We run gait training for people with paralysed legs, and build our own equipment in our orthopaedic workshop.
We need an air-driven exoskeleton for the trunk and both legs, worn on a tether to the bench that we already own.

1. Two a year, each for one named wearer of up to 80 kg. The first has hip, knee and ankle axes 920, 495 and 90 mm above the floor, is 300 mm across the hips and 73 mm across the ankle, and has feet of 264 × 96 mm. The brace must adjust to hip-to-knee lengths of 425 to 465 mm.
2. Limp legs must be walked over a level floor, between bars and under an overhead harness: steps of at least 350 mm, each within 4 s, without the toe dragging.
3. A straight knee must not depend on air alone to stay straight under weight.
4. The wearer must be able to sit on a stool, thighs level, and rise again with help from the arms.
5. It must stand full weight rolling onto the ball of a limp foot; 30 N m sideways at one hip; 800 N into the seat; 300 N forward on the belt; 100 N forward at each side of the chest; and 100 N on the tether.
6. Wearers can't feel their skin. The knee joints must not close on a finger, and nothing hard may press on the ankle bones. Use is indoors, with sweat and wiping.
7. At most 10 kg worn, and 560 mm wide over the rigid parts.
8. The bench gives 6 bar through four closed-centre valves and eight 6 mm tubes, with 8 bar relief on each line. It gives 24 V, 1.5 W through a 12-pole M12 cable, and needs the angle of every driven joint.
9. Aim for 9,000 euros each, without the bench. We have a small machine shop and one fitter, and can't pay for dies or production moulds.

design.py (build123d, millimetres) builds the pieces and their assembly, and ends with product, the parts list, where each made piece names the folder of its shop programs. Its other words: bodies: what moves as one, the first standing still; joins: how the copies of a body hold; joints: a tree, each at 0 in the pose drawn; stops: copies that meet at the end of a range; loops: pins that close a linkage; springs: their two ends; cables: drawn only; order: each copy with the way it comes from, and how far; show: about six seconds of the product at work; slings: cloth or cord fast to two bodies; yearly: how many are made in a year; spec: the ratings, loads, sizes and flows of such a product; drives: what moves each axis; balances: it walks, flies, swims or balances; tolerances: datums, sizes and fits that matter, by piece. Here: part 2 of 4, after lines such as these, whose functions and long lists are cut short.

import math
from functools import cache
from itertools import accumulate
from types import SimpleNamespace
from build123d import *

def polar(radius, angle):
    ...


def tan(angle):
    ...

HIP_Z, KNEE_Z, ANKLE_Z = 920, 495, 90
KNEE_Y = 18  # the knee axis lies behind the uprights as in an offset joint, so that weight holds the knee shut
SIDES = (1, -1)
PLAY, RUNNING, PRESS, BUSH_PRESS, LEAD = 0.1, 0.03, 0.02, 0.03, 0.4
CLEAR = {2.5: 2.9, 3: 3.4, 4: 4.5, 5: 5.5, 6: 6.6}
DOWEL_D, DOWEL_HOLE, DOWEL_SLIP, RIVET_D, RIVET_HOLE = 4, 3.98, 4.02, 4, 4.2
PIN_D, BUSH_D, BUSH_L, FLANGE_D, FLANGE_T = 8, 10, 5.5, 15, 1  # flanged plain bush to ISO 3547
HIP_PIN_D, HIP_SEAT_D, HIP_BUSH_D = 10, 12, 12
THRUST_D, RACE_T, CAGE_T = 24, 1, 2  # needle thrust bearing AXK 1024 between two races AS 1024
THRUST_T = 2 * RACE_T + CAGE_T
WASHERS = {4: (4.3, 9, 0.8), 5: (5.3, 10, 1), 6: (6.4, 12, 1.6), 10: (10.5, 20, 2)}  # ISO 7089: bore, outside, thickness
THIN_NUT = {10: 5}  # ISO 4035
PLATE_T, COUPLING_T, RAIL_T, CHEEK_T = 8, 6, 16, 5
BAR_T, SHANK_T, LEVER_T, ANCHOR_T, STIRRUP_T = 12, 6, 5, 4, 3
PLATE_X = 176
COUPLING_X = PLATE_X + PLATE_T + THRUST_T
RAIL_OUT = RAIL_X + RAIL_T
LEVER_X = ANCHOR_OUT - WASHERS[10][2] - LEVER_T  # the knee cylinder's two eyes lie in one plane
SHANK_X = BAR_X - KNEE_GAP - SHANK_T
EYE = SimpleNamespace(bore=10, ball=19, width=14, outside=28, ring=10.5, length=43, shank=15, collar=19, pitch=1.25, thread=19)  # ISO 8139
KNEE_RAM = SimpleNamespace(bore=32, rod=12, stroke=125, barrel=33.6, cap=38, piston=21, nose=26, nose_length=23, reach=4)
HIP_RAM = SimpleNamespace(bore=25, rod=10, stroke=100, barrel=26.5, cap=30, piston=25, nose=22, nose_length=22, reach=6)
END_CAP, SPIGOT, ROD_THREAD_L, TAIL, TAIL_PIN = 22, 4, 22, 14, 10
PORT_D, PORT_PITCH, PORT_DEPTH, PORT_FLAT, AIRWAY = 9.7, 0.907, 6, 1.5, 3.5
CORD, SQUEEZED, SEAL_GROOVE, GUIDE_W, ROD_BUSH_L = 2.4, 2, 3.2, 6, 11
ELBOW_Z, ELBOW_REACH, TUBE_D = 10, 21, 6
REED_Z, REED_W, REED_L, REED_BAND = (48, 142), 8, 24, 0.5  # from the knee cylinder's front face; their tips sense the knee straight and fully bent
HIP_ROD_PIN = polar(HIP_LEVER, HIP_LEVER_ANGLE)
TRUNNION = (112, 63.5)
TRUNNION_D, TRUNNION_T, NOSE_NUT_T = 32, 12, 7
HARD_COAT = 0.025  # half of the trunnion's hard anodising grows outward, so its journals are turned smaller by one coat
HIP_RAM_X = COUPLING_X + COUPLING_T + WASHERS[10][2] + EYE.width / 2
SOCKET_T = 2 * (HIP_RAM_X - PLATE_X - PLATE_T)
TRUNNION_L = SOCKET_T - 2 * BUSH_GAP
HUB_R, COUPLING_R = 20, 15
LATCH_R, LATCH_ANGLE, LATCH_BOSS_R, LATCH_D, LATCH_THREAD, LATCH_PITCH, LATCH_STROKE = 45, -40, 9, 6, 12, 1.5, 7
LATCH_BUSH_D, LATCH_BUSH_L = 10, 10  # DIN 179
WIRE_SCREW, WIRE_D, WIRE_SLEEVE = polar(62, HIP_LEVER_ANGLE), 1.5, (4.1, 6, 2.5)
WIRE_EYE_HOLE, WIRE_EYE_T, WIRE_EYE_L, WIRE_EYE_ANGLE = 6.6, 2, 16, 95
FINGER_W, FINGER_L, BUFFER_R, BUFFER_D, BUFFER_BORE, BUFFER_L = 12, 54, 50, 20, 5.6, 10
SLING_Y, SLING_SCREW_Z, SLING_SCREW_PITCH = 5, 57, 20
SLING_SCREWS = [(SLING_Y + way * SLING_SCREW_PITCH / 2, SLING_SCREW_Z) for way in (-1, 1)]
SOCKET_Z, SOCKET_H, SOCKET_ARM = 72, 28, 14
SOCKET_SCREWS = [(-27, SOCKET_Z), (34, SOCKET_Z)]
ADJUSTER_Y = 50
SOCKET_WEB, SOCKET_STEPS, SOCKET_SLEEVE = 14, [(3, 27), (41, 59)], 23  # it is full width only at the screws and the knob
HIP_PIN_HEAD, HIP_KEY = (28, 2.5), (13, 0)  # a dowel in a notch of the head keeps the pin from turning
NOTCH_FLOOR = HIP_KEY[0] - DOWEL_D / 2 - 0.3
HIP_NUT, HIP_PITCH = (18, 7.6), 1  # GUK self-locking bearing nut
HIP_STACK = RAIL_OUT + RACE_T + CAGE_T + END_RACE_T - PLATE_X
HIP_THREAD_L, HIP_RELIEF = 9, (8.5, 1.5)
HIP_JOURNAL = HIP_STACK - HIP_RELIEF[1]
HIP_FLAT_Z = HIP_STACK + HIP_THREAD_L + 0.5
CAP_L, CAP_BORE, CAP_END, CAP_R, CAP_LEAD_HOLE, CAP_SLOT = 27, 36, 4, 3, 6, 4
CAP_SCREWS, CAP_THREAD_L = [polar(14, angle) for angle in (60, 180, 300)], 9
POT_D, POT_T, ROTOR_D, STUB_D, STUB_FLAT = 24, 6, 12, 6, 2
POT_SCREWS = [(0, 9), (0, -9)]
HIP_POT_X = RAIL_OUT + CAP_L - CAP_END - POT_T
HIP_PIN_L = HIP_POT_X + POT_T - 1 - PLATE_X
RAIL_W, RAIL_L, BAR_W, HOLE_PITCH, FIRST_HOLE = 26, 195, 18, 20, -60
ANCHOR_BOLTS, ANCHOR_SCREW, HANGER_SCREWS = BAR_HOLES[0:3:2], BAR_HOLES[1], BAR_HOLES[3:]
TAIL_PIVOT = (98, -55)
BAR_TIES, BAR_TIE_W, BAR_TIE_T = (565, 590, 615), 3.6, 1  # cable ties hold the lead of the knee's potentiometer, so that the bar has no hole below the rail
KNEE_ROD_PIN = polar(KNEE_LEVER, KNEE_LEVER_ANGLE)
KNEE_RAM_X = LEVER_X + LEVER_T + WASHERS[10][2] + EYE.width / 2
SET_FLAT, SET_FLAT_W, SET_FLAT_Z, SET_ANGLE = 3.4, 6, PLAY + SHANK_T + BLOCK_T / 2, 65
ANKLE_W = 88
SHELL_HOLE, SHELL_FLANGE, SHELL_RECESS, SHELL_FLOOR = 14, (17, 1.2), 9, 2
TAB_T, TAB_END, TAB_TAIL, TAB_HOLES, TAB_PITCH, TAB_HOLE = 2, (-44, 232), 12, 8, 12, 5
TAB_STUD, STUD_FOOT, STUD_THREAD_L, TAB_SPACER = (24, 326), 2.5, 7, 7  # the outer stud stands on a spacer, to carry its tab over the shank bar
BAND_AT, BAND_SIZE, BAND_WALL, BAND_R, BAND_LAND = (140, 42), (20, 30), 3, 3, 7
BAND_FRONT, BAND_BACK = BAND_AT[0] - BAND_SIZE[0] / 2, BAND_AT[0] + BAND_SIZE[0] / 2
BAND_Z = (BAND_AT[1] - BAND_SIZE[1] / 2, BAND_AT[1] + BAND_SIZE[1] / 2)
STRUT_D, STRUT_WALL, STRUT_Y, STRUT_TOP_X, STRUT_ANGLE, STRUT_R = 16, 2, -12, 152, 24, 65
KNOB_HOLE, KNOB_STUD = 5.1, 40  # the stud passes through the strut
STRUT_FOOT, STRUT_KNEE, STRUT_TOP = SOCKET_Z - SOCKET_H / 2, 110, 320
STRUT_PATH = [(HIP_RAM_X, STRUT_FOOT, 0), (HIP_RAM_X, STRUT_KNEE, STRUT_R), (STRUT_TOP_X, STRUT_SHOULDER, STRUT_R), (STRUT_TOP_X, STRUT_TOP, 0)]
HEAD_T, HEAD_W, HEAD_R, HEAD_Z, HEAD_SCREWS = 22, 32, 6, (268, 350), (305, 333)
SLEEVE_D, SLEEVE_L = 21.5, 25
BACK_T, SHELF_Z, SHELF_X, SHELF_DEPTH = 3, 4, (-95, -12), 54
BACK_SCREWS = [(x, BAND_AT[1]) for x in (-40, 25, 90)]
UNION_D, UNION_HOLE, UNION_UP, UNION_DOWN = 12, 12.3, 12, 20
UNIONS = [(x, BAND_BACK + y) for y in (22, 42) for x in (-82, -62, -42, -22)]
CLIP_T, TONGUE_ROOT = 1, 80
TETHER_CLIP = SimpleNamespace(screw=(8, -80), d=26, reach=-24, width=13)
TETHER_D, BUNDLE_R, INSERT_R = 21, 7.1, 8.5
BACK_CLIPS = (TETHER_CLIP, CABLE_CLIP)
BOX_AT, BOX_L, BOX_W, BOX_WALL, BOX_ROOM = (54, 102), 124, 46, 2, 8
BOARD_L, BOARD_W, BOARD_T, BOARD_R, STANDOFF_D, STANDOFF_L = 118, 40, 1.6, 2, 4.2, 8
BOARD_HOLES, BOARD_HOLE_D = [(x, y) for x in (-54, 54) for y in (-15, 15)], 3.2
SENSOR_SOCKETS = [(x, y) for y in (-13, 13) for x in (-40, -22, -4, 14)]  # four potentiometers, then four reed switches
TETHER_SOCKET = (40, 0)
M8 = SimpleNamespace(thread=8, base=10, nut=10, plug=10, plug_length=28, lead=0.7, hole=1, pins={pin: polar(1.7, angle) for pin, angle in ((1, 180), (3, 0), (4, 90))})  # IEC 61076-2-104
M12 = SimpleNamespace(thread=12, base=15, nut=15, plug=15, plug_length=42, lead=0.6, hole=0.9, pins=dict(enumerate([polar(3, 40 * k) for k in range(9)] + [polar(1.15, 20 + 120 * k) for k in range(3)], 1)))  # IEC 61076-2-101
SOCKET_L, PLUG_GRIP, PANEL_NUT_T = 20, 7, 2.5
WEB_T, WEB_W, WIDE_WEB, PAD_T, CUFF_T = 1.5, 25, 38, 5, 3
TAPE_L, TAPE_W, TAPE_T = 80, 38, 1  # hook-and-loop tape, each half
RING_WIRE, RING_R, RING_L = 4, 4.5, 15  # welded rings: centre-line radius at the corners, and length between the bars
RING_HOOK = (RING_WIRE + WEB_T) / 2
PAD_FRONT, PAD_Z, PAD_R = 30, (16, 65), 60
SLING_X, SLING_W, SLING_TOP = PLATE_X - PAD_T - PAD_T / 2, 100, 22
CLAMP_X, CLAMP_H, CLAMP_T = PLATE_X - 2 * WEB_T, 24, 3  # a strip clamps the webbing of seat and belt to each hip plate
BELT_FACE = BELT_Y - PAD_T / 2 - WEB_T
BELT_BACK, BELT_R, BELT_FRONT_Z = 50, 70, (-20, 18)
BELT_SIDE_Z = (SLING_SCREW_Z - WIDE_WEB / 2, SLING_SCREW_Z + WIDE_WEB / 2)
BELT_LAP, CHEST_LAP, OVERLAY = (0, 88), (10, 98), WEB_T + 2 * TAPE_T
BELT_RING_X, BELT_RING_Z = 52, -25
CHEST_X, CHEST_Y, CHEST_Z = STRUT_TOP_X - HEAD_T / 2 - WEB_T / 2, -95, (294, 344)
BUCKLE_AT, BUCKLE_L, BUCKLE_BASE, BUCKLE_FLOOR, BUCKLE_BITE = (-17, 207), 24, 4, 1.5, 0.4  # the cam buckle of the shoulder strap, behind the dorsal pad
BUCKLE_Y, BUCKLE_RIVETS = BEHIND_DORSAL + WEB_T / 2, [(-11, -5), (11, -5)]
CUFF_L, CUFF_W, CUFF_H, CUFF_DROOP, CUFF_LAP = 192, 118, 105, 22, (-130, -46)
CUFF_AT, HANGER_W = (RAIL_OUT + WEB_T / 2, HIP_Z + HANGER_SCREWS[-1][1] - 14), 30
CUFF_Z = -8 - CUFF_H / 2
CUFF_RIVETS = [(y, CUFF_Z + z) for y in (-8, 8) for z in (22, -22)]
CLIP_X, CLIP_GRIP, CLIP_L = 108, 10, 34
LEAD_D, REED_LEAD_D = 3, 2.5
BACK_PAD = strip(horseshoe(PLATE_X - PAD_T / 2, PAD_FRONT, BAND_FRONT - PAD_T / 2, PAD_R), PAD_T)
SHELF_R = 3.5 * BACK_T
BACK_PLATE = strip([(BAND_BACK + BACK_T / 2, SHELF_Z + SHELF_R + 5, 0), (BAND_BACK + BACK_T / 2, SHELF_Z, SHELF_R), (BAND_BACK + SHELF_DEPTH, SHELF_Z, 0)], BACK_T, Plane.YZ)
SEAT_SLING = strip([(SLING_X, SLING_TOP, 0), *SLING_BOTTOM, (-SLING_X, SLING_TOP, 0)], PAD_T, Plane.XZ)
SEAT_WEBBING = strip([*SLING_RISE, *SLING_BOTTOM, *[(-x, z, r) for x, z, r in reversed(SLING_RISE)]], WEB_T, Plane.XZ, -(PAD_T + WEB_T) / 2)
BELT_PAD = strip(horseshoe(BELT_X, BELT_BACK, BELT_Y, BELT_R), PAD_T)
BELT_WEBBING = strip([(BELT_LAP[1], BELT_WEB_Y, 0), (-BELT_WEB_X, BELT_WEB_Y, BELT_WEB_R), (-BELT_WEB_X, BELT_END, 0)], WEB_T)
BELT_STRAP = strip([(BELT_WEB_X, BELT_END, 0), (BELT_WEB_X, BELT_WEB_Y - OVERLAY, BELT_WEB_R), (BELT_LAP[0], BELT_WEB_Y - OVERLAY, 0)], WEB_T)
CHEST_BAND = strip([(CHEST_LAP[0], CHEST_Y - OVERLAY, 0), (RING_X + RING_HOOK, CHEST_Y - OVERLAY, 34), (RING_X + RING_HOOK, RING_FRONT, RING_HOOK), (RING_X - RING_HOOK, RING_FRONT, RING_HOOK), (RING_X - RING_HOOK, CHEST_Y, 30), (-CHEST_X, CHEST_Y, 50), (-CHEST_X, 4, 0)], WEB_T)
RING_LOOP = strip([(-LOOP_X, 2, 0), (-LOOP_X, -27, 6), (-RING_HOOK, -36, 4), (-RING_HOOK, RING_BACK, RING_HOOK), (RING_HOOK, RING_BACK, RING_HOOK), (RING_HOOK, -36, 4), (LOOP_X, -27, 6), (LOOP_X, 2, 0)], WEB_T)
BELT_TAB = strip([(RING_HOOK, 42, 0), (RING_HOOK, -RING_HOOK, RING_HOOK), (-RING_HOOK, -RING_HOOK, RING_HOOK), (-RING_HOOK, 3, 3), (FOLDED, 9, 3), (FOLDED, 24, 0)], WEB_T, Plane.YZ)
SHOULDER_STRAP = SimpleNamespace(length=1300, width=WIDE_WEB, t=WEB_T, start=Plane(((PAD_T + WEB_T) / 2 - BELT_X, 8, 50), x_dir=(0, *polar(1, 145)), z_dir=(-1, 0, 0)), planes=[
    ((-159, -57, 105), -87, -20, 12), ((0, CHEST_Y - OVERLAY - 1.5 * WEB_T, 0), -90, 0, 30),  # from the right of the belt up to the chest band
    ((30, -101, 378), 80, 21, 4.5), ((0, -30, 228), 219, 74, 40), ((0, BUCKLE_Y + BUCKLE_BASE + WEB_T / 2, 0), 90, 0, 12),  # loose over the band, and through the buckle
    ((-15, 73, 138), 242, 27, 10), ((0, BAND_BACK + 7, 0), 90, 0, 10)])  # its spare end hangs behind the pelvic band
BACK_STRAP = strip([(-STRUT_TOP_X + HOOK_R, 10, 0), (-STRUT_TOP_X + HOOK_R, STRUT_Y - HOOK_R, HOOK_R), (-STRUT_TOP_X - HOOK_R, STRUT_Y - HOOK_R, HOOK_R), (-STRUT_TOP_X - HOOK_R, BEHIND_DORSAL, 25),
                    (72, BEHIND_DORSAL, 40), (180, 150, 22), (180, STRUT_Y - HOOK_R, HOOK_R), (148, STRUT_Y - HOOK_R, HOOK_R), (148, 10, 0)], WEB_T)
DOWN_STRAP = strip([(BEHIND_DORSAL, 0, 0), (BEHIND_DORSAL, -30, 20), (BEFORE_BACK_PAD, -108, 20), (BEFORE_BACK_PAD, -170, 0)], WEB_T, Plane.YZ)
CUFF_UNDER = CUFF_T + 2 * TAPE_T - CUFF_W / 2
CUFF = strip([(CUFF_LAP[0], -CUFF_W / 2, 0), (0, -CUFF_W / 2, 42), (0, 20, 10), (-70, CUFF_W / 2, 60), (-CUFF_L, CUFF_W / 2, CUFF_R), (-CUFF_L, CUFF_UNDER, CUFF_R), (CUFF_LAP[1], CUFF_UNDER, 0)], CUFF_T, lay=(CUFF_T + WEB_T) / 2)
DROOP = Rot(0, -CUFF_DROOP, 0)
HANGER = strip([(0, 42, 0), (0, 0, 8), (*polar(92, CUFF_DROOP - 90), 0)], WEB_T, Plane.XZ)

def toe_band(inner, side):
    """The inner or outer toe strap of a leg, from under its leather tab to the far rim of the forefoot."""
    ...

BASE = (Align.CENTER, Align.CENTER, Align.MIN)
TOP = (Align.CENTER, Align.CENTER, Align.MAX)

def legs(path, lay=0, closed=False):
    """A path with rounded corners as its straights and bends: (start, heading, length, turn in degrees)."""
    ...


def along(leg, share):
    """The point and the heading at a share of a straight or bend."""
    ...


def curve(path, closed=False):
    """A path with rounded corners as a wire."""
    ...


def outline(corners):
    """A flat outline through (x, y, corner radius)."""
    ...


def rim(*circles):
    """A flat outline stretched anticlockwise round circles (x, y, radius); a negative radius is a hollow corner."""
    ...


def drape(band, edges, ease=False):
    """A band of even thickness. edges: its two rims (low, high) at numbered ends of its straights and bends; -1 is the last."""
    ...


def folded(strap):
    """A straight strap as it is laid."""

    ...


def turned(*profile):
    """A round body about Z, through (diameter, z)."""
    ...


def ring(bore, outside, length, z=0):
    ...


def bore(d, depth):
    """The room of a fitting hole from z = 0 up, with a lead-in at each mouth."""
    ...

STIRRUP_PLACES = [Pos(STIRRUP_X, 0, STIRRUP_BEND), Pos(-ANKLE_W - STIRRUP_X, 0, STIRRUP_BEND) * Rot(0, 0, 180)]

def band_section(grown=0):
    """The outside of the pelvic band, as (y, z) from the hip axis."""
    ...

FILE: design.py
def make_hip_pin():
    """Pressed into the hip plate. Its nut preloads the thrust bearings, which so take the leg's sideways moment; its end turns the potentiometer."""
    (head, high), seat, d, stub, end = HIP_PIN_HEAD, HIP_SEAT_D + PRESS + 0.01, HIP_PIN_D - RUNNING, STUB_D - RUNNING, HIP_STACK + HIP_THREAD_L
    with BuildPart() as part:
        add(turned((0, -high), (head - 1.6, -high), (head, 0.8 - high), (head, 0), (seat, 0), (seat, PLATE_T - 0.6), (seat - 0.6, PLATE_T - 0.3), (d, PLATE_T - 0.3), (d, HIP_JOURNAL),
                   (HIP_RELIEF[0], HIP_JOURNAL), (HIP_RELIEF[0], HIP_STACK), (d, HIP_STACK), (d, end - 0.7), (d - 1.4, end), (stub, end), (stub, HIP_PIN_L - LEAD), (stub - 2 * LEAD, HIP_PIN_L), (0, HIP_PIN_L)))
        with Locations((STUB_FLAT, 0, HIP_FLAT_Z)):
            Box(PIN_D, PIN_D, 10, align=(Align.MIN, Align.CENTER, Align.MIN), mode=Mode.SUBTRACT)
        with Locations((NOTCH_FLOOR, 0, 0)):
            Box(head, DOWEL_D + PLAY, high, align=(Align.MIN, Align.CENTER, Align.MAX), mode=Mode.SUBTRACT)
    return part.part


CAP_LEAD_Z = CAP_L - CAP_END - POT_T / 2


def make_hip_cap():
    """The potentiometer's lead slides down the slot; a split grommet then holds it at the slot's end."""
    with BuildPart() as part:
        add(turned((CAP_BORE + 0.6, 0), (2 * HUB_R, 0), (2 * HUB_R, CAP_L), (0, CAP_L), (0, CAP_L - CAP_END), (CAP_BORE, CAP_L - CAP_END), (CAP_BORE, 0.3)))
        fillet(part.faces().sort_by(Axis.Z)[-1].edges(), CAP_R)
        with Locations(*CAP_SCREWS):
            Hole(CLEAR[3] / 2)
        with Locations(*POT_SCREWS):
            Hole(2.5 / 2)
        with Locations(Plane((0, 0, CAP_LEAD_Z), z_dir=(1, 0, 0))):
            Cylinder(CAP_LEAD_HOLE / 2, HUB_R + 1, align=BASE, mode=Mode.SUBTRACT)
        Box(HUB_R + 1, CAP_SLOT, CAP_LEAD_Z, align=(Align.MIN, Align.CENTER, Align.MIN), mode=Mode.SUBTRACT)
    return part.part


def trunnion_blank():
    half, d, end = TRUNNION_L / 2, PIN_D - RUNNING - HARD_COAT, TRUNNION_L / 2 + BUSH_L
    right = [(TRUNNION_D, half - 0.5), (TRUNNION_D - 1, half), (d, half), (d, end - LEAD), (d - 2 * LEAD, end), (0, end)]
    with BuildPart() as part:
        add(turned(*[(d, -z) for d, z in reversed(right)], *right), rotation=(0, 90, 0))
    return part.part


def make_trunnion():
    with BuildPart() as part:
        add(trunnion_blank())
        Box(TRUNNION_L + 2 * BUSH_L, TRUNNION_D, TRUNNION_T, mode=Mode.INTERSECT)
        Hole((HIP_RAM.nose + PLAY) / 2)
    return part.part


def socket_outline():
    arm = SOCKET_ARM / 2
    half = [(-34, arm - 2, 6), (-25, SOCKET_H / 2, 6), (0, SOCKET_H / 2, 3), (6, arm - 3, 9), (22, arm - 3, 9), (29, arm, 9), (57, arm, 3)]
    return outline([(y, SOCKET_Z + way * z, r) for way in (-1, 1) for y, z, r in half[::-way]])


def make_strut_socket():
    """Spaces the cheek from the hip plate, and takes the chest strut and the adjuster of the reciprocating cable. The knob's stud pins the strut and screws into the inner wall."""
    low = SOCKET_Z - SOCKET_H / 2
    with BuildPart() as part:
        extrude(socket_outline(), SOCKET_T)
        for start, end in SOCKET_STEPS:
            with Locations(*[((start + end) / 2, SOCKET_Z, z) for z in (0, SOCKET_T)]):
                Box(end - start, SOCKET_H, SOCKET_T - SOCKET_WEB, mode=Mode.SUBTRACT)
        with Locations(*[(STRUT_Y, SOCKET_Z + way * SOCKET_ARM, z) for way in (-1, 1) for z in (0, SOCKET_T)]):
            Box(2 * SOCKET_H, SOCKET_ARM, SOCKET_T - SOCKET_SLEEVE, mode=Mode.SUBTRACT)
        with Locations(*SOCKET_SCREWS):
            Hole(CLEAR[6] / 2)
        with Locations(Plane((STRUT_Y, low, SOCKET_T / 2), z_dir=(0, 1, 0))):
            add(bore(STRUT_D + PLAY, SOCKET_H), mode=Mode.SUBTRACT)
        with Locations(Plane((ADJUSTER_Y, SOCKET_Z, SOCKET_T / 2), z_dir=(0, 1, 0))):
            Hole(6 / 2)
        with Locations((STRUT_Y, SOCKET_Z, SOCKET_T / 2)):
            Cylinder(KNOB_HOLE / 2, SOCKET_T, align=BASE, mode=Mode.SUBTRACT)
            Hole(5 / 2)
    return part.part


def make_hip_cheek():
    with BuildPart() as part:
        extrude(rim((-25, SOCKET_Z + 6, 11), (-25, SOCKET_Z - 8, 11), (16, 42, 14), (*TRUNNION, 12)), CHEEK_T)
        extrude(rim((56, 59, 12), (92, 61, 6)), CHEEK_T, mode=Mode.SUBTRACT)
        with Locations(TRUNNION):
            add(bore(BUSH_D, CHEEK_T), mode=Mode.SUBTRACT)
        with Locations(*SOCKET_SCREWS):
            Hole(CLEAR[6] / 2)
        with Locations((STRUT_Y, SOCKET_Z)):
            Hole(CLEAR[5] / 2)
    return part.part


def make_hip_buffer():
    """90 Shore A, stretched over its pin."""
    with BuildPart() as part:
        with BuildSketch():
            Circle(BUFFER_D / 2)
            Circle(BUFFER_BORE / 2, mode=Mode.SUBTRACT)
        extrude(amount=BUFFER_L)
    return part.part


# ---------------------------------------------------------------- trunk frame


def band_holes():
    """Where the countersunk screws of the back plate enter the pelvic band, each looking forward."""
    return [Plane((x, BAND_FRONT, z), z_dir=(0, -1, 0)) for x, z in BACK_SCREWS]


def sling_holes():
    """Where the screws of the sling clamps enter the hip plates, each looking inward."""
    return [Plane((side * PLATE_X, y, z), z_dir=(-side, 0, 0)) for side in SIDES for y, z in SLING_SCREWS]


COUNTERSINK_D = 9.1  # ISO 10642 M4


def make_pelvic_band():
    with BuildPart() as part:
        extrude(Plane.YZ * (band_section() - band_section(-BAND_WALL)), PLATE_X + PLATE_T, both=True)
        with Locations(*band_holes()):
            CounterSinkHole(CLEAR[4] / 2, COUNTERSINK_D / 2, BAND_SIZE[0], 90)
    return part.part


def make_chest_strut():
    with BuildPart() as part:
        with BuildSketch(Plane.XY.offset(STRUT_FOOT)):
            with Locations((HIP_RAM_X, 0)):
                Circle(STRUT_D / 2)
                Circle(STRUT_D / 2 - STRUT_WALL, mode=Mode.SUBTRACT)
        sweep(path=Plane.XZ * curve(STRUT_PATH))
        with Locations(Plane((STRUT_TOP_X, 0, HEAD_SCREWS[0]), z_dir=(1, 0, 0))):
            Hole(CLEAR[4] / 2, STRUT_D)
        with Locations(Plane((HIP_RAM_X, 0, SOCKET_Z), z_dir=(1, 0, 0))):
            Hole(KNOB_HOLE / 2, STRUT_D)
    return part.part


HEAD_BORE = STRUT_D + 0.2


def make_strut_head():
    with BuildPart() as part:
        with BuildSketch(Plane.XY.offset(HEAD_Z[0] + SLEEVE_L)):
            RectangleRounded(HEAD_T, HEAD_W, HEAD_R)
        extrude(amount=HEAD_Z[1] - HEAD_Z[0] - SLEEVE_L)
        with Locations((0, 0, HEAD_Z[0])):
            Cylinder(SLEEVE_D / 2, SLEEVE_L, align=BASE)
        add(turned((0, HEAD_Z[0]), (HEAD_BORE + 1, HEAD_Z[0]), (HEAD_BORE, HEAD_Z[0] + 0.5), (HEAD_BORE, STRUT_TOP + 1), (0, STRUT_TOP + 1 + HEAD_BORE / 2 / tan(59))), mode=Mode.SUBTRACT)
        with Locations(*[Plane((0, 0, z), z_dir=(1, 0, 0)) for z in HEAD_SCREWS]):
            Hole(CLEAR[4] / 2, HEAD_T)
    return part.part


STANDOFFS = [(BOX_AT[0] + x, BOX_AT[1] - y) for x, y in BOARD_HOLES]
BACK_HOLES = [(BACK_SCREWS, CLEAR[4]), ([clip.screw for clip in BACK_CLIPS], CLEAR[5]), (STANDOFFS, STANDOFF_D)]


def make_back_plate():
    """Carries the air unions on its shelf and the sensor box; its tongue takes the pull of the tubes and of the cable."""
    bend, (x, z), (clip_x, clip_z) = SHELF_Z + SHELF_R, BOX_AT, TETHER_CLIP.screw
    left, right, top = x - BOX_L / 2 - 2, x + BOX_L / 2 + 2, z + BOX_W / 2 + 2
    corners = [(SHELF_X[0], bend, 0), (SHELF_X[1], bend, 0), (SHELF_X[1], bend + 6, 4), (clip_x - 12, bend + 6, 4), (clip_x - 12, clip_z - 12, 8), (clip_x + 10, clip_z - 12, 8), (TONGUE_ROOT, BAND_Z[0], 6),
               (100, BAND_Z[0], 6), (right, 72, 6), (right, top, 4), (left, top, 4), (left, BAND_Z[1], 8), (-50, BAND_Z[1], 8), (SHELF_X[0], 24, 6)]
    window = [(left + 14, BAND_Z[1] - 4, 5), (right - 24, BAND_Z[1] - 4, 5), (right - 14, z - BOX_W / 2 - 2, 5), (left + 14, z - BOX_W / 2 - 2, 5)]
    with BuildPart() as part:
        extrude(Plane.XZ.offset(-BAND_BACK) * outline(corners), -BACK_T)
        extrude(Plane.XZ.offset(-BAND_BACK) * outline(window), -BACK_T, mode=Mode.SUBTRACT)
        add(drape(BACK_PLATE, {0: SHELF_X}))
        fillet(part.edges().filter_by(Axis.Z).group_by(Axis.Y)[-1], 5)
        with Locations(*[(*spot, SHELF_Z) for spot in UNIONS]):
            Hole(UNION_HOLE / 2, BACK_T)
        for spots, d in BACK_HOLES:
            with Locations(*[Plane((x, BAND_BACK, z), z_dir=(0, 1, 0)) for x, z in spots]):
                Hole(d / 2, 2 * BACK_T)
    return part.part


def make_sensor_board():
    """Makes 5 V for the potentiometers, buffers their signals and passes the reed switches on"""
    with BuildPart() as part:
        with BuildSketch():
            RectangleRounded(BOARD_L, BOARD_W, BOARD_R)
            with Locations(*BOARD_HOLES):
                Circle(BOARD_HOLE_D / 2, mode=Mode.SUBTRACT)
            for size, spots in ((M8, SENSOR_SOCKETS), (M12, [TETHER_SOCKET])):
                with Locations(*[(x + dx, y + dy) for x, y in spots for dx, dy in size.pins.values()]):
                    Circle(size.hole / 2, mode=Mode.SUBTRACT)
        extrude(amount=BOARD_T)
    return part.part


def make_sensor_cover():
    """Its four pillars press the board onto the standoffs, and its roof holds the sockets by their nuts; z = 0 is the board's top."""
    skirt, top = STANDOFF_L - BACK_T + BOARD_T - 0.4, BOX_ROOM + BOX_WALL
    with BuildPart() as part:
        with BuildSketch(Plane.XY.offset(-skirt)):
            RectangleRounded(BOX_L, BOX_W, 4)
        extrude(amount=skirt + top)
        fillet(part.edges().group_by(Axis.Z)[-1], 1.5)
        with BuildSketch(Plane.XY.offset(-skirt)):
            RectangleRounded(BOX_L - 2 * BOX_WALL, BOX_W - 2 * BOX_WALL, 2)
        extrude(amount=skirt + BOX_ROOM, mode=Mode.SUBTRACT)
        with Locations(*BOARD_HOLES):
            Cylinder(3.5, BOX_ROOM, align=BASE)
            Hole(CLEAR[3] / 2)
        with Locations(*SENSOR_SOCKETS):
            Hole(M8.thread / 2 + 0.3)
        with Locations(TETHER_SOCKET):
            Hole(M12.thread / 2 + 0.3)
    return part.part


# ---------------------------------------------------------------- harness and cuffs


def padded(band, edges, radius, ease=False):
    """A pad with the four corners of its ends rounded."""
    parts = legs(band.path, band.lay)
    ends = [along(parts[0], 0)[0], along(parts[-1], 1)[0]]
    with BuildPart() as part:
        add(drape(band, edges, ease))
        flat = lambda edge: Vector(*tuple(band.plane.to_local_coords(edge.center()))[:2])
        fillet([edge for edge in part.edges() if any((flat(edge) - end).length < 1e-3 for end in ends)], radius)
    return part.part


def make_back_pad():
    side, back = PAD_Z, (-60, PAD_Z[1])
    return padded(BACK_PAD, {1: side, 2: back, 3: back, 4: side}, 10, ease=True)


def make_seat_sling():
    """The pad of the seat webbing. Worn, it is drawn back under the buttocks."""
    return padded(SEAT_SLING, {0: (-SLING_Y - SLING_W / 2, SLING_W / 2 - SLING_Y)}, 12)


def clamped(band, edges):
    """Webbing that ends under a sling clamp."""
    with BuildPart() as part:
        add(drape(band, edges, ease=True))
        with Locations(*sling_holes()):
            Hole(CLEAR[5] / 2, 3 * WEB_T)
    return part.part


def make_seat_webbing():
    """Carries a wearer who sinks into the sling, from hip plate to hip plate."""
    return clamped(SEAT_WEBBING, {0: (-SLING_Y - WIDE_WEB / 2, WIDE_WEB / 2 - SLING_Y)})


def make_sling_clamp():
    with BuildPart() as part:
        with BuildSketch():
            RectangleRounded(WIDE_WEB, CLAMP_H, 4)
        extrude(amount=CLAMP_T)
        with GridLocations(SLING_SCREW_PITCH, 0, 2, 1):
            Hole(CLEAR[5] / 2)
    return part.part


def make_belt_pad():
    """Its ends cover the sling clamps."""
    side, front = (35, 85), (-22, 28)
    return padded(BELT_PAD, {1: side, 2: front, 3: front, 4: side}, 15, ease=True)


def make_belt_webbing():
    """Clamped at the right hip. It swings open with its pad, and its free end closes under the belt strap."""
    return clamped(BELT_WEBBING, {1: BELT_FRONT_Z, 2: BELT_SIDE_Z})


def make_belt_strap():
    return clamped(BELT_STRAP, {1: BELT_SIDE_Z, 2: BELT_FRONT_Z})


def make_belt_tab():
    """Folded round a bar of the belt ring and stitched down: one hangs the ring on the belt, and one is its pull."""
    return drape(BELT_TAB, {0: (-WEB_W / 2, WEB_W / 2)})


def head_holes():
    return [Plane((0, STRUT_Y, z), z_dir=(1, 0, 0)) for z in HEAD_SCREWS]


def make_ring_loop():
    with BuildPart() as part:
        add(drape(RING_LOOP, {0: CHEST_Z}))
        with Locations(*head_holes()):
            Hole(CLEAR[4] / 2, HEAD_T)
    return part.part


def make_chest_band():
    """Screwed to the right strut; its free end is drawn through the ring at the left one and laid back on itself, where hook-and-loop tape holds it."""
    with BuildPart() as part:
        add(drape(CHEST_BAND, {0: CHEST_Z}))
        with Locations(*head_holes()):
            Hole(CLEAR[4] / 2, STRUT_TOP_X)
    return part.part


def make_chest_flap():
    with BuildPart() as part:
        extrude(outline([(-122, 245, 6), (-8, 255, 15), (62, 318, 20), (62, 370, 12), (-122, 370, 95)]), PAD_T)
        with Locations(*[(STRUT_Y, z) for z in HEAD_SCREWS]):
            Hole(CLEAR[4] / 2)
    return part.part


def buckle_rivets():
    """Where the rivets of the buckle pass the back strap, each looking backward."""
    return [Plane((BUCKLE_AT[0] + x, BUCKLE_Y, BUCKLE_AT[1] - y), z_dir=(0, 1, 0)) for x, y in BUCKLE_RIVETS]


def make_dorsal_pad():
    with BuildPart() as part:
        extrude(outline([(-36, 155, 12), (36, 155, 12), (66, 184, 12), (62, 208, 12), (20, 224, 20), (-20, 224, 20), (-62, 208, 12), (-66, 184, 12)]), PAD_T)
        with Locations(*[(rivet.origin.X, rivet.origin.Z) for rivet in buckle_rivets()]):
            Hole(RIVET_HOLE / 2)
    return part.part


def make_shoulder_strap():
    """Worn, it runs from the right of the belt across the chest and over the left shoulder to the buckle, which takes about 980; the buckle lets it out to 1220, or right off."""
    return folded(SHOULDER_STRAP)


def make_back_strap():
    """Once the wearer is in, its slack end is drawn round the left strut and tied."""
    high, low = (236, 236 + WEB_W), (184, 184 + WEB_W)
    with BuildPart() as part:
        add(drape(BACK_STRAP, {2: high, 5: low}))
        with Locations(*buckle_rivets()):
            Hole(RIVET_HOLE / 2, 2 * WEB_T)
    return part.part


def make_down_strap():
    return drape(DOWN_STRAP, {0: (-WEB_W / 2, WEB_W / 2)})


def cuff_rivets():
    """Where the rivets enter the hanger."""
    return [Plane((WEB_T / 2, y, z), z_dir=(1, 0, 0)).location for y, z in CUFF_RIVETS]


def make_thigh_cuff():
    """Binds the thigh to the bar. It opens at the front, where its ends lap on hook-and-loop tape"""
    with BuildPart() as part:
        add(drape(CUFF, {0: (CUFF_Z - CUFF_H / 2, CUFF_Z + CUFF_H / 2)}))
        with Locations(*cuff_rivets()):
            Hole(RIVET_HOLE / 2, 2 * CUFF_T)
    return part.part


def make_cuff_hanger():
    with BuildPart() as part:
        add(drape(HANGER, {0: (-HANGER_W / 2, HANGER_W / 2)}))
        with Locations(*[Plane((0, 0, HIP_Z + z - CUFF_AT[1]), z_dir=(1, 0, 0)) for _, z in HANGER_SCREWS]):
            Hole(CLEAR[5] / 2, WEB_T)
        with Locations(*[DROOP * place for place in cuff_rivets()]):
            Hole(RIVET_HOLE / 2, CUFF_T)
    return part.part


# ---------------------------------------------------------------- bought parts

HEX_KEY = {2.5: 2, 3: 2.5, 4: 3, 5: 4, 6: 5, 8: 6, 10: 8}
BUTTON = {3: (5.7, 1.65, 2), 4: (7.6, 2.2, 2.5), 5: (9.5, 2.75, 3), 6: (10.5, 3.3, 4), 10: (17.5, 5.5, 6)}  # ISO 7380: head, height, key
SHOULDER = {6: (5, 9.5, 10, 4.5, 3), 10: (8, 14, 16, 7, 5)}  # ISO 7379: thread, its length, head, height, key
NUT_FLATS = {4: 7, 5: 8, 8: 13, 10: 16}
LOCK_NUT = {4: (3.2, 5), 5: (4.7, 6.2), 8: (6.8, 9.2), 10: (8.4, 11.4)}  # ISO 10511: hexagon, overall


def hexagon(flats, z):
    with BuildSketch(Plane.XY.offset(z)) as sketch:
        RegularPolygon(flats / 2, 6, major_radius=False)
    return sketch.sketch


def screw(d, length, head, key, socket):
    """head: its outline from the shank up to the axis."""
    with BuildPart() as part:
        add(turned((0, -length), (0.76 * d, -length), (d, 0.12 * d - length), *head))
        extrude(hexagon(key, head[-1][1]), -socket, mode=Mode.SUBTRACT)
    return part.part


@cache
def make_button_screw(d, length):
    head, high, key = BUTTON[d]
    return screw(d, length, [(d, 0), (head, 0), (head, 0.15 * high), (0.9 * head, 0.45 * high), (0.7 * head, 0.8 * high), (1.25 * key, high), (0, high)], key, 0.6 * high)


@cache
def make_cap_screw(d, length):
    head = {2.5: 4.5, 3: 5.5}[d]
    return screw(d, length, [(d, 0), (head, 0), (head, 0.9 * d), (0.9 * head, d), (0, d)], HEX_KEY[d], 0.55 * d)


def make_countersunk_screw(d, length):
    return screw(d, length, [(d, -0.62 * d), (2.24 * d, 0), (0, 0)], 0.6 * d, 0.44 * d)


def make_set_screw(d, length):
    return screw(d, length, [(d, 0), (0, 0)], d / 2, d / 2)


def make_shoulder_screw(d, length):
    """z = 0 is the foot of its shoulder."""
    (thread_d, thread_l, head, high, key), d = SHOULDER[d], d - RUNNING
    top = length + high
    return screw(thread_d, thread_l, [(thread_d, 0), (d, 0), (d, length), (head, length), (head, top - 0.6), (head - 1.2, top), (0, top)], key, 0.55 * high)


def nut(d, flats, high, overall=0):
    corner = flats / math.cos(math.pi / 6)
    with BuildPart() as part:
        extrude(hexagon(flats, 0), high)
        add(turned((d, 0), (0.98 * flats, 0), (1.02 * corner, 0.07 * flats), (1.02 * corner, high - 0.07 * flats), (0.98 * flats, high), (d, high)), mode=Mode.INTERSECT)
        if overall:
            add(turned((d, high), (0.94 * flats, high), (0.8 * flats, overall), (d, overall)))
    return part.part


@cache
def make_lock_nut(d):
    return nut(d, NUT_FLATS[d], *LOCK_NUT[d])


def make_dome_nut():
    """DIN 1587 M4."""
    with BuildPart() as part:
        add(nut(4, NUT_FLATS[4], 3.2))
        add(turned((4, 3.2), (6.6, 3.2), (6.6, 4.8), (6, 6.1), (4.6, 7.1), (2.6, 7.8), (0, 8), (0, 4.8), (4, 4.8)))
    return part.part


@cache
def make_thin_nut(d):
    return nut(d, NUT_FLATS[d], THIN_NUT[d])


@cache
def make_washer(d):
    return ring(*WASHERS[d])


@cache
def make_dowel(d, length):
    return turned((0, 0), (0.8 * d, 0), (d, 0.1 * d), (d, length - 0.1 * d), (0.8 * d, length), (0, length))


@cache
def make_rivet(grip):
    dome = [(7, 0), (6.2, 1.1), (4, 2), (0, 2.4)]
    return turned(*[(d, -grip - z) for d, z in reversed(dome)], (RIVET_D, -grip), (RIVET_D, 0), *dome)

def make_tab_stud():
    """z = 0 is its foot, into which the screw goes."""
    neck, top = TAB_HOLE - 2 * PLAY, STUD_FOOT + TAB_T + 0.4
    return turned((3, 0), (10, 0), (10, STUD_FOOT), (neck, STUD_FOOT), (neck, top), (6.6, top + 0.8), (6.6, top + 2.6), (4, top + 4.3), (0, top + 4.6), (0, STUD_THREAD_L), (3, STUD_THREAD_L))


def make_flanged_bush():
    """z = 0 is the face of the plate that it sits in."""
    d = BUSH_D + BUSH_PRESS
    return turned((PIN_D + PRESS, -FLANGE_T), (FLANGE_D, -FLANGE_T), (FLANGE_D, 0), (d, 0), (d, BUSH_L - FLANGE_T - 0.3), (d - 0.6, BUSH_L - FLANGE_T), (PIN_D + PRESS, BUSH_L - FLANGE_T))


def make_hip_bush(length):
    return ring(HIP_PIN_D + PRESS, HIP_BUSH_D + BUSH_PRESS, length)


def make_hip_nut():
    """Slotted for a pin spanner, with a nylon ring in its collar."""
    outside, high = HIP_NUT
    with BuildPart() as part:
        add(turned((HIP_PIN_D, 0), (outside - 1, 0), (outside, 0.5), (outside, 5), (15, 5), (15, high - 0.6), (13.8, high), (HIP_PIN_D, high)))
        with PolarLocations(outside / 2, 4):
            Box(3, 3, high, align=BASE, mode=Mode.SUBTRACT)
    return part.part


def make_thrust_cage():
    with BuildPart() as part:
        add(ring(HIP_PIN_D + PLAY, THRUST_D, CAGE_T - 0.8, 0.4))
        with Locations((0, 0, CAGE_T / 2)), PolarLocations((HIP_PIN_D + THRUST_D) / 4, 10):
            Cylinder(CAGE_T / 2 - 0.005, 4, rotation=(0, 90, 0))
    return part.part


def make_potentiometer():
    with BuildPart() as part:
        add(turned((ROTOR_D - 2 + PLAY, 0), (POT_D, 0), (POT_D, POT_T), (ROTOR_D - 2 + PLAY, POT_T), (ROTOR_D - 2 + PLAY, POT_T - 1), (ROTOR_D + PLAY, POT_T - 1), (ROTOR_D + PLAY, 1), (ROTOR_D - 2 + PLAY, 1)))
        with Locations(*POT_SCREWS):
            Hole(2.7 / 2)
    return part.part


def make_potentiometer_rotor():
    with BuildPart() as part:
        add(turned((0, 0.3), (ROTOR_D - 2, 0.3), (ROTOR_D - 2, 1.05), (ROTOR_D, 1.05), (ROTOR_D, POT_T - 1.05), (ROTOR_D - 2, POT_T - 1.05), (ROTOR_D - 2, POT_T - 0.3), (0, POT_T - 0.3)))
        with BuildSketch():
            Circle((STUB_D + PRESS) / 2)
            with Locations((STUB_FLAT + RUNNING, 0)):
                Rectangle(STUB_D, STUB_D, align=(Align.MIN, Align.CENTER), mode=Mode.SUBTRACT)
        extrude(amount=POT_T, mode=Mode.SUBTRACT)
    return part.part


LATCH_REACH, LATCH_COLLAR, LATCH_ROOF = RAIL_T + THRUST_T - 1, (-12, -10), 3


def make_latch_body():
    """Indexing plunger that can't be parked open; z = 0 is the face of the rail."""
    guide, room, (low, high) = LATCH_D + 0.05, 9.1, LATCH_COLLAR
    with BuildPart() as part:
        extrude(hexagon(14, 0), 5)
        add(turned((0, -LATCH_REACH), (LATCH_THREAD, -LATCH_REACH), (LATCH_THREAD, 0), (9, 0), (9, 7), (0, 7)))
        add(turned((0, -LATCH_REACH), (guide, -LATCH_REACH), (guide, low), (room, low), (room, high + LATCH_STROKE), (room - 0.5, high + LATCH_STROKE), (room - 0.5, LATCH_ROOF), (guide, LATCH_ROOF), (guide, 7), (0, 7)), mode=Mode.SUBTRACT)
    return part.part


def make_latch_pin():
    d, tip, (low, high) = LATCH_D - 0.04, 0.5 - RAIL_T - THRUST_T - COUPLING_T, LATCH_COLLAR
    return turned((0, tip), (d - 1.2, tip), (d, tip + 0.6), (d, low), (9, low), (9, high), (d, high), (d, 7.2), (11, 7.2), (11, 12), (18, 15), (18, 18.5), (14, 21), (0, 21.5))


def make_latch_spring():
    """0.7 wire, 7 coils in all, 19 long when free."""
    return ring(6.6, 8, LATCH_ROOF - LATCH_COLLAR[1])


def make_latch_bush():
    """z = 0 is its mouth."""
    inside, outside = LATCH_D + PRESS, LATCH_BUSH_D + PRESS
    return turned((inside + 1, 0), (outside, 0), (outside, 0.5 - LATCH_BUSH_L), (outside - 1, -LATCH_BUSH_L), (inside, -LATCH_BUSH_L), (inside, -0.5))


def make_strut_knob():
    """z = 0 is the face that bears on the cheek."""
    return turned((0, -KNOB_STUD), (3.8, -KNOB_STUD), (5, 0.6 - KNOB_STUD), (5, 0), (11, 0), (11, 4), (26, 4), (28, 5), (28, 9), (25, 11), (10, 11), (9, 6), (0, 6))


def make_wire_eye():
    """Swaged on the wire, which leaves along X; it swivels on a sleeve."""
    with BuildPart() as part:
        extrude(rim((0, 0, 5.5), (7, 0, 1.5)), WIRE_EYE_T)
        with Locations(Plane((0, 0, WIRE_EYE_T + PLAY), z_dir=(1, 0, 0))):
            add(turned((0, 6.5), (4, 6.5), (4, WIRE_EYE_L), (WIRE_D, WIRE_EYE_L), (WIRE_D, 9), (0, 9)))
        Hole(WIRE_EYE_HOLE / 2)
    return part.part


def make_cable_adjuster():
    with BuildPart() as part:
        extrude(hexagon(8, 0), 4)
        add(turned((0, -14), (6, -14), (6, 0), (7.5, 0), (7.5, 12), (0, 12)))
        add(turned((0, -14), (2.5, -14), (2.5, 4), (5.2, 4), (5.2, 12), (0, 12)), mode=Mode.SUBTRACT)
    return part.part


def ram_length(ram):
    return 2 * END_CAP + ram.piston + ram.stroke


def ram_port(ram, rear):
    """A port, looking out of its cap."""
    return Plane((0, ram.cap / 2 - PORT_FLAT, ram_length(ram) - END_CAP / 2 if rear else (END_CAP - SPIGOT) / 2), x_dir=(1, 0, 0), z_dir=(0, 1, 0)).location


def port_room(depth):
    return turned((0, -depth), (AIRWAY, -depth), (AIRWAY, -PORT_DEPTH), (PORT_D, -PORT_DEPTH), (PORT_D, 0), (16, 0), (16, 3), (0, 3))


def make_barrel(ram):
    """Barrel and rear cap; z = 0 is the cylinder's front face, and its rod points down."""
    end = ram_length(ram)
    floor = end - END_CAP
    with BuildPart() as part:
        add(turned((ram.bore, END_CAP - SPIGOT), (ram.barrel, END_CAP - SPIGOT), (ram.barrel, floor - 2), (ram.cap, floor), (ram.cap, end - 1.5), (ram.cap - 3, end), (0, end), (0, floor + 13), (7, floor + 13), (7, floor), (ram.bore, floor)))
        with Locations(ram_port(ram, True)):
            add(port_room(ram.cap / 2 - PORT_FLAT), mode=Mode.SUBTRACT)
        if ram is KNEE_RAM:  # a ball in its tail lets the thigh bar flex without binding the rod
            half = EYE.outside / 2
            extrude(Plane.YZ * outline([(-half, end, 0), (half, end, 0), (half, end + TAIL + half, half - 1), (-half, end + TAIL + half, half - 1)]), EYE.ring / 2, both=True)
            with Locations((0, 0, end + TAIL)):
                Sphere((EYE.ball + 0.06) / 2, rotation=(0, 90, 0), mode=Mode.SUBTRACT)
    return part.part


def rod_seal_z(ram):
    return 4.5 - ram.nose_length


def make_front_cap(ram):
    tip, free, seat, groove, z = -ram.nose_length, ram.rod + 0.4, ram.rod + 3, ram.rod + 2 * SQUEEZED, rod_seal_z(ram)
    with BuildPart() as part:
        add(turned((free, tip), (ram.nose - 2, tip), (ram.nose, tip + 1), (ram.nose, 0), (ram.cap - 1.5, 0), (ram.cap, 0.8), (ram.cap, END_CAP - SPIGOT), (ram.bore, END_CAP - SPIGOT), (ram.bore, END_CAP), (ram.rod + 2, END_CAP), (ram.rod + 2, 0),
                   (seat, 0), (seat, -ROD_BUSH_L), (free, -ROD_BUSH_L), (free, z + SEAL_GROOVE / 2), (groove, z + SEAL_GROOVE / 2), (groove, z - SEAL_GROOVE / 2), (free, z - SEAL_GROOVE / 2)))
        with Locations(ram_port(ram, False)):
            add(port_room(ram.cap / 2 - PORT_FLAT), mode=Mode.SUBTRACT)
    return part.part


def rod_shoulder(ram):
    return -ram.nose_length - ram.reach


def piston_seals(ram):
    return END_CAP + 4.5, END_CAP + ram.piston - 4.5


def make_piston_rod(ram):
    """Rod and piston, as they lie with the piston on the front cap."""
    crown, root, shoulder, thread = ram.bore - 0.4, ram.bore - 2 * SQUEEZED, rod_shoulder(ram) - ram.stroke, EYE.bore
    tip, middle = shoulder - ROD_THREAD_L, END_CAP + ram.piston / 2
    groove = lambda z, width: [(crown, z - width / 2), (root, z - width / 2), (root, z + width / 2), (crown, z + width / 2)]
    first, second = piston_seals(ram)
    return turned((0, tip), (thread - 1.6, tip), (thread, tip + 0.8), (thread, shoulder), *([(ram.rod, shoulder)] if ram.rod > thread else []), (ram.rod, END_CAP), (crown, END_CAP),
                  *groove(first, SEAL_GROOVE), *groove(middle, GUIDE_W), *groove(second, SEAL_GROOVE), (crown, END_CAP + ram.piston), (0, END_CAP + ram.piston))


def make_seal(middle_d):
    with BuildPart() as part:
        Torus(middle_d / 2, CORD / 2)
    return part.part


def make_guide_band(ram):
    return ring(ram.bore - 2 * SQUEEZED, ram.bore - 0.06, GUIDE_W, END_CAP + (ram.piston - GUIDE_W) / 2)


def make_rod_bush(ram):
    return ring(ram.rod + 0.05, ram.rod + 3, ROD_BUSH_L, -ROD_BUSH_L)


def make_rod_eye():
    """Its bolt lies along X and its shank points up."""
    with BuildPart() as part:
        Cylinder(EYE.outside / 2, EYE.ring, rotation=(0, 90, 0))
        neck = EYE.outside / 2
        add(turned((0, neck - 3), (EYE.ring - 1, neck - 3), (EYE.shank, neck + 3), (EYE.shank, EYE.length - 7), (EYE.collar, EYE.length - 5), (EYE.collar, EYE.length), (EYE.bore, EYE.length), (EYE.bore, EYE.length - EYE.thread), (0, EYE.length - EYE.thread)))
        Sphere((EYE.ball + 0.06) / 2, rotation=(0, 90, 0), mode=Mode.SUBTRACT)
    return part.part


def make_rod_eye_ball():
    with BuildPart() as part:
        Sphere(EYE.ball / 2, rotation=(0, 90, 0))
        Box(EYE.width, EYE.ball + 1, EYE.ball + 1, mode=Mode.INTERSECT)
        Cylinder((EYE.bore + PRESS) / 2, EYE.ball, rotation=(0, 90, 0), mode=Mode.SUBTRACT)
    return part.part


def make_throttle_elbow():
    with BuildPart() as part:
        extrude(hexagon(13, 0), 4)
        add(turned((0, -5.5), (PORT_D, -5.5), (PORT_D, 4), (14, 4), (14, 16), (9, 16), (9, 19), (4, 19), (4, 21), (8, 21), (8, 24), (0, 24)))
        with Locations(Plane((0, 0, ELBOW_Z), z_dir=(1, 0, 0))):
            add(turned((0, 0), (11, 0), (11, ELBOW_REACH - 3), (8, ELBOW_REACH - 3), (8, ELBOW_REACH - 1.5), (11, ELBOW_REACH - 1.5), (11, ELBOW_REACH), (0, ELBOW_REACH)))
            add(turned((0, 0), (3, 0), (3, 8), (TUBE_D + PLAY, 8), (TUBE_D + PLAY, ELBOW_REACH), (0, ELBOW_REACH)), mode=Mode.SUBTRACT)
        add(turned((0, -5.5), (AIRWAY, -5.5), (AIRWAY, ELBOW_Z + 2), (0, ELBOW_Z + 2)), mode=Mode.SUBTRACT)
    return part.part


def make_bulkhead_union():
    """z = 0 is the top of the shelf."""
    seat = TUBE_D + PLAY
    with BuildPart() as part:
        extrude(hexagon(14, 0), 5)
        add(turned((0, -UNION_DOWN), (10, -UNION_DOWN), (10, 3 - UNION_DOWN), (UNION_D, 3 - UNION_DOWN), (UNION_D, UNION_UP - 3), (10, UNION_UP - 3), (10, UNION_UP), (0, UNION_UP)))
        add(turned((0, -UNION_DOWN), (seat, -UNION_DOWN), (seat, -7), (4, -7), (4, -1), (seat, -1), (seat, UNION_UP), (0, UNION_UP)), mode=Mode.SUBTRACT)
    return part.part


REED_Y = (KNEE_RAM.barrel + REED_W) / 2


def make_reed_switch():
    with BuildPart() as part:
        with Locations((0, REED_Y)):
            Cylinder(REED_W / 2, REED_L)
    return part.part


def make_reed_band():
    """Draws the switch against the barrel."""
    loop = lambda grown: rim((0, 0, KNEE_RAM.barrel / 2 + grown), (0, REED_Y, REED_W / 2 + grown))
    with BuildPart() as part:
        extrude(loop(REED_BAND) - loop(0), 4.5, both=True)
    return part.part


def make_bar_tie():
    """Round the thigh bar and the lead on its outer face, which looks along X."""
    x, y = BAR_T / 2, BAR_W / 2
    loop = lambda grown: rim((x, -y, grown), (x + LEAD_D / 2, 0, LEAD_D / 2 + grown), (x, y, grown), (-x, y, grown), (-x, -y, grown))
    with BuildPart() as part:
        extrude(loop(PRESS + BAR_TIE_T) - loop(PRESS), BAR_TIE_W / 2, both=True)
    return part.part


def make_grommet():
    """z = 0 is the outside of the hip cap."""
    d = CAP_LEAD_HOLE + 0.2
    return turned((LEAD_D, -3), (d, -3), (d, 0), (8, 0), (8, 1.2), (4.5, 3), (LEAD_D, 3))


def clip_loop(clip):
    return clip.reach, 0, clip.d / 2 + CLIP_T


def make_clip(clip):
    """A P-clip; its screw hole is on the Z axis and its loop lies along Y."""
    x, _, z = clip_loop(clip)
    with BuildPart() as part:
        with BuildSketch(Plane.XZ):
            with Locations((x / 2 - math.copysign(clip.width / 4, x), CLIP_T)):
                Rectangle(abs(x) + clip.width / 2, 2 * CLIP_T)
            with Locations((x, z)):
                Circle(clip.d / 2 + CLIP_T)
                Circle(clip.d / 2, mode=Mode.SUBTRACT)
        extrude(amount=clip.width / 2, both=True)
        Hole(CLEAR[5] / 2)
    return part.part


BUNDLE = [None if k is None else 360 / 7 * k for k in (3, 2, 1, 0, 4, 5, None, 6)]  # seven tubes round one, in the order of the unions


def in_bundle(k, radius):
    return Vector(0, 0) if BUNDLE[k] is None else Vector(*polar(radius, BUNDLE[k]))


def make_tether_insert():
    """27 across when free: the P-clip squeezes it onto all eight tubes, so that no union takes the pull of the tether"""
    with BuildPart() as part:
        Cylinder(TETHER_CLIP.d / 2 + PLAY, TETHER_CLIP.width)
        with Locations(*[in_bundle(k, INSERT_R) for k in range(len(BUNDLE))]):
            Hole(TUBE_D / 2)
    return part.part


def make_band_plug():
    """z = 0 is the end of the pelvic band."""
    with BuildPart() as part:
        extrude(band_section(), 2)
        extrude(band_section(PRESS - BAND_WALL), -10)
        extrude(band_section(-BAND_WALL - 1.5), -10, mode=Mode.SUBTRACT)
    return part.part


def make_welded_ring(webbing):
    """Its first bar lies along X."""
    half = webbing / 2 + RING_R
    with BuildPart() as part:
        with BuildSketch(Plane.YZ.offset(RING_R - half)):
            Circle(RING_WIRE / 2)
        sweep(path=curve([(half, 0, RING_R), (half, RING_L, RING_R), (-half, RING_L, RING_R), (-half, 0, RING_R)], closed=True))
    return part.part


def make_tape(way):
    """The hook or the loop half; they meet at y = 0."""
    with BuildPart() as part:
        with Locations((0, way * TAPE_T / 2, 0)):
            Box(TAPE_L, TAPE_T, TAPE_W)
    return part.part


def make_strap_clip():
    """A sprung clip with an eye; z = 0 is the edge of the band that it bites on."""
    with BuildPart() as part:
        with BuildSketch(Plane.XZ):
            add(rim((0, 8 - CLIP_L, 8), (4, CLIP_GRIP - 2, 2), (-4, CLIP_GRIP - 2, 2)))
            with Locations((0, 8 - CLIP_L)):
                Circle(5.5, mode=Mode.SUBTRACT)
        extrude(amount=WEB_T / 2 + 1, both=True)
        Box(20, WEB_T - PLAY, CLIP_GRIP, align=BASE, mode=Mode.SUBTRACT)
    return part.part


def make_cam_buckle():
    """z = 0 is the underside of its base. The strap runs along Y, under the shut lever, which bites on it."""
    slot, top = WIDE_WEB + 1, BUCKLE_BASE + WEB_T + 5
    with BuildPart() as part:
        with BuildSketch():
            RectangleRounded(slot + 6, BUCKLE_L, 2)
        extrude(amount=top)
        with Locations((0, 0, BUCKLE_BASE)):
            Box(slot, BUCKLE_L, top, align=BASE, mode=Mode.SUBTRACT)
        extrude(Plane.YZ * rim((5, BUCKLE_BASE + WEB_T - BUCKLE_BITE + 3, 3), (BUCKLE_L / 2 + 3, top - 1, 1)), slot / 2, both=True)
        with Locations(*[(*spot, BUCKLE_BASE) for spot in BUCKLE_RIVETS]):
            CounterBoreHole(RIVET_HOLE / 2, 4.5, BUCKLE_BASE - BUCKLE_FLOOR, BUCKLE_BASE)
    return part.part


def make_socket(size):
    """z = 0 is the top of the board; its shoulder lies under the cover's roof."""
    with BuildPart() as part:
        add(turned((0, 0), (size.base, 0), (size.base, BOX_ROOM), (size.thread, BOX_ROOM), (size.thread, SOCKET_L), (size.thread - 2, SOCKET_L), (size.thread - 2, SOCKET_L - 5), (0, SOCKET_L - 5)))
        with Locations(*size.pins.values()):
            Cylinder(size.lead / 2, 3, align=TOP)
    return part.part


def make_plug(size):
    """z = 0 is the mouth of its coupling nut."""
    end = size.plug_length
    return turned((size.thread, 0), (size.plug, 0), (size.plug, 9), (size.plug - 1.5, 9), (size.plug - 1.5, 0.7 * end), (0.6 * size.plug, end), (0, end), (0, PLUG_GRIP), (size.thread, PLUG_GRIP))


# ---------------------------------------------------------------- places

TAIL_AT = (TAIL_PIVOT[0], HIP_Z + TAIL_PIVOT[1])
KNEE_EYE_AT = (KNEE_Y + KNEE_ROD_PIN[0], KNEE_Z + KNEE_ROD_PIN[1])
TRUNNION_AT = (TRUNNION[0], HIP_Z + TRUNNION[1])
HIP_EYE_AT = (HIP_ROD_PIN[0], HIP_Z + HIP_ROD_PIN[1])
TRUNK = Pos(0, 0, HIP_Z)
BOARD = Plane((BOX_AT[0], BAND_BACK + STANDOFF_L, HIP_Z + BOX_AT[1]), x_dir=(1, 0, 0), z_dir=(0, 1, 0)).location
BOARD_TOP = BOARD * Pos(0, 0, BOARD_T)
BELT_RING = TRUNK * Pos(BELT_RING_X, BELT_FACE - OVERLAY - WEB_T / 2 - RING_HOOK, BELT_RING_Z)


def hip(spot=(0, 0)):
    return spot[0], HIP_Z + spot[1]


def knee(spot=(0, 0)):
    return KNEE_Y + spot[0], KNEE_Z + spot[1]


def layer(side, x, thickness, spot):
    """A flat piece whose inner face is at x; it lies the same way round on both legs."""
    return Plane((x if side > 0 else -x - thickness, *spot), x_dir=(0, 1, 0), z_dir=(1, 0, 0)).location


def outward(side, x, spot, way=1):
    """A round piece whose Z axis points away from the wearer, or toward the wearer with way = -1."""
    return Plane((side * x, *spot), x_dir=(0, 1, 0), z_dir=(side * way, 0, 0)).location


def rearward(x, y, z, way=1):
    return Plane((x, y, HIP_Z + z), x_dir=(1, 0, 0), z_dir=(0, way, 0)).location


def half_turn(side):
    return Rot(0, 0, 90 - 90 * side)


def stirrup_at(side, k):
    return half_turn(side) * Pos(SHANK_X, 0, 0) * STIRRUP_PLACES[k]


def clip_at(clip):
    return rearward(clip.screw[0], BAND_BACK + BACK_T, clip.screw[1])


def wire_screw_at(side):
    return outward(side, COUPLING_X + COUPLING_T, hip(WIRE_SCREW))


def wire_eye_at(side):
    return wire_screw_at(side) * Pos(0, 0, (WIRE_SLEEVE[2] - WIRE_EYE_T) / 2) * Rot(0, 0, side * WIRE_EYE_ANGLE)


def sensor_seats(side):
    """The potentiometers of a hip and a knee, each with the turn of its rotor."""
    return [(outward(side, HIP_POT_X, hip()), 0), (outward(side, LEVER_X + LEVER_T, knee()), side * SET_ANGLE)]


EYE_SEATS = [(COUPLING_X, COUPLING_X + COUPLING_T, HIP_EYE_AT), (LEVER_X, LEVER_X + LEVER_T, KNEE_EYE_AT)]
SET_WAY = Vector(0, *polar(1, SET_ANGLE))
ANKLE_SEATS = [(SHANK_X, 1), (SHANK_X - ANKLE_W, -1)]


def ram_line(ram):
    """The x of a cylinder, its pivot and its rod eye, and how far the pivot lies above its front face."""
    return (KNEE_RAM_X, TAIL_AT, KNEE_EYE_AT, ram_length(ram) + TAIL) if ram is KNEE_RAM else (HIP_RAM_X, TRUNNION_AT, HIP_EYE_AT, -TRUNNION_T / 2)


def ram_at(ram, side):
    x, pivot, eye, above = ram_line(ram)
    return Pos(side * x, *pivot) * Rot(math.degrees(math.atan2(eye[0] - pivot[0], pivot[1] - eye[1])), 0, 0) * Pos(0, 0, -above)


def ram_out(ram):
    """How far the rod is out with the wearer standing."""
    _, pivot, eye, above = ram_line(ram)
    return math.dist(pivot, eye) - above + rod_shoulder(ram) - THIN_NUT[EYE.bore] - EYE.length


def rod_at(ram, side):
    return ram_at(ram, side) * Pos(0, 0, ram.stroke - ram_out(ram))


def jam_nut_at(ram, side):
    return ram_at(ram, side) * Pos(0, 0, rod_shoulder(ram) - ram_out(ram) - THIN_NUT[EYE.bore])


def eye_at(ram, side):
    return jam_nut_at(ram, side) * Pos(0, 0, -EYE.length)


def elbow_at(ram, side, rear):
    if ram is KNEE_RAM:
        swivel = 90 - 90 * side
    else:
        swivel = (90 if rear else 270) - 45 * side
    return ram_at(ram, side) * ram_port(ram, rear) * Rot(0, 0, swivel)


def reed_at(side, z):
    return ram_at(KNEE_RAM, side) * Pos(0, 0, z) * Rot(0, 0, -60 * side)


def cuff_at(side):
    return half_turn(side) * Pos(CUFF_AT[0], 0, CUFF_AT[1])


def cuff_ring_at(side):
    """The right cuff is the left one turned over, so that both open at the front."""
    return cuff_at(side) * DROOP * Pos(0, 0, CUFF_Z) * Rot(90 - 90 * side, 0, 0) * Pos(0, 0, -CUFF_Z)


def tape_places():
    """Two pairs of tape close each cuff, one the belt and one the chest band."""
    cuffs = [cuff_ring_at(s) * Pos(sum(CUFF_LAP) / 2, CUFF_UNDER + WEB_T / 2 - TAPE_T, CUFF_Z + way * CUFF_H / 4) for s in SIDES for way in (1, -1)]
    return cuffs + [TRUNK * Pos(sum(BELT_LAP) / 2, BELT_FACE - TAPE_T, sum(BELT_FRONT_Z) / 2), TRUNK * Pos(sum(CHEST_LAP) / 2, CHEST_Y - OVERLAY / 2, sum(CHEST_Z) / 2)]


def tab_at(side, x):
    return layer(side, SHANK_X + x, TAB_T, TAB_STUD) * Rot(0, 0, math.degrees(math.atan2(TAB_STUD[1] - TAB_END[1], TAB_STUD[0] - TAB_END[0])))


SHELL_GRIP, TOE_GRIP, STUD_GRIPS = 9, 7.1, (3.3, 3)
ANKLE_GRIP, STIRRUP_GRIP, BUCKLE_GRIP = SHANK_T + SHELL_FLOOR, STIRRUP_T + SHELL_FLOOR, WASHERS[4][2] + PAD_T + WEB_T + BUCKLE_FLOOR
TOE_RIVETS = [(SHANK_X + toe_band(True, 1).path[-1][0] + WEB_T / 2, 1), (SHANK_X + toe_band(False, 1).path[-1][0] - WEB_T / 2, -1)]
THRUST_XS = (PLATE_X + PLATE_T, COUPLING_X + COUPLING_T, RAIL_OUT)
RACE_XS = [x + dx for x in THRUST_XS for dx in (0, RACE_T + CAGE_T)]
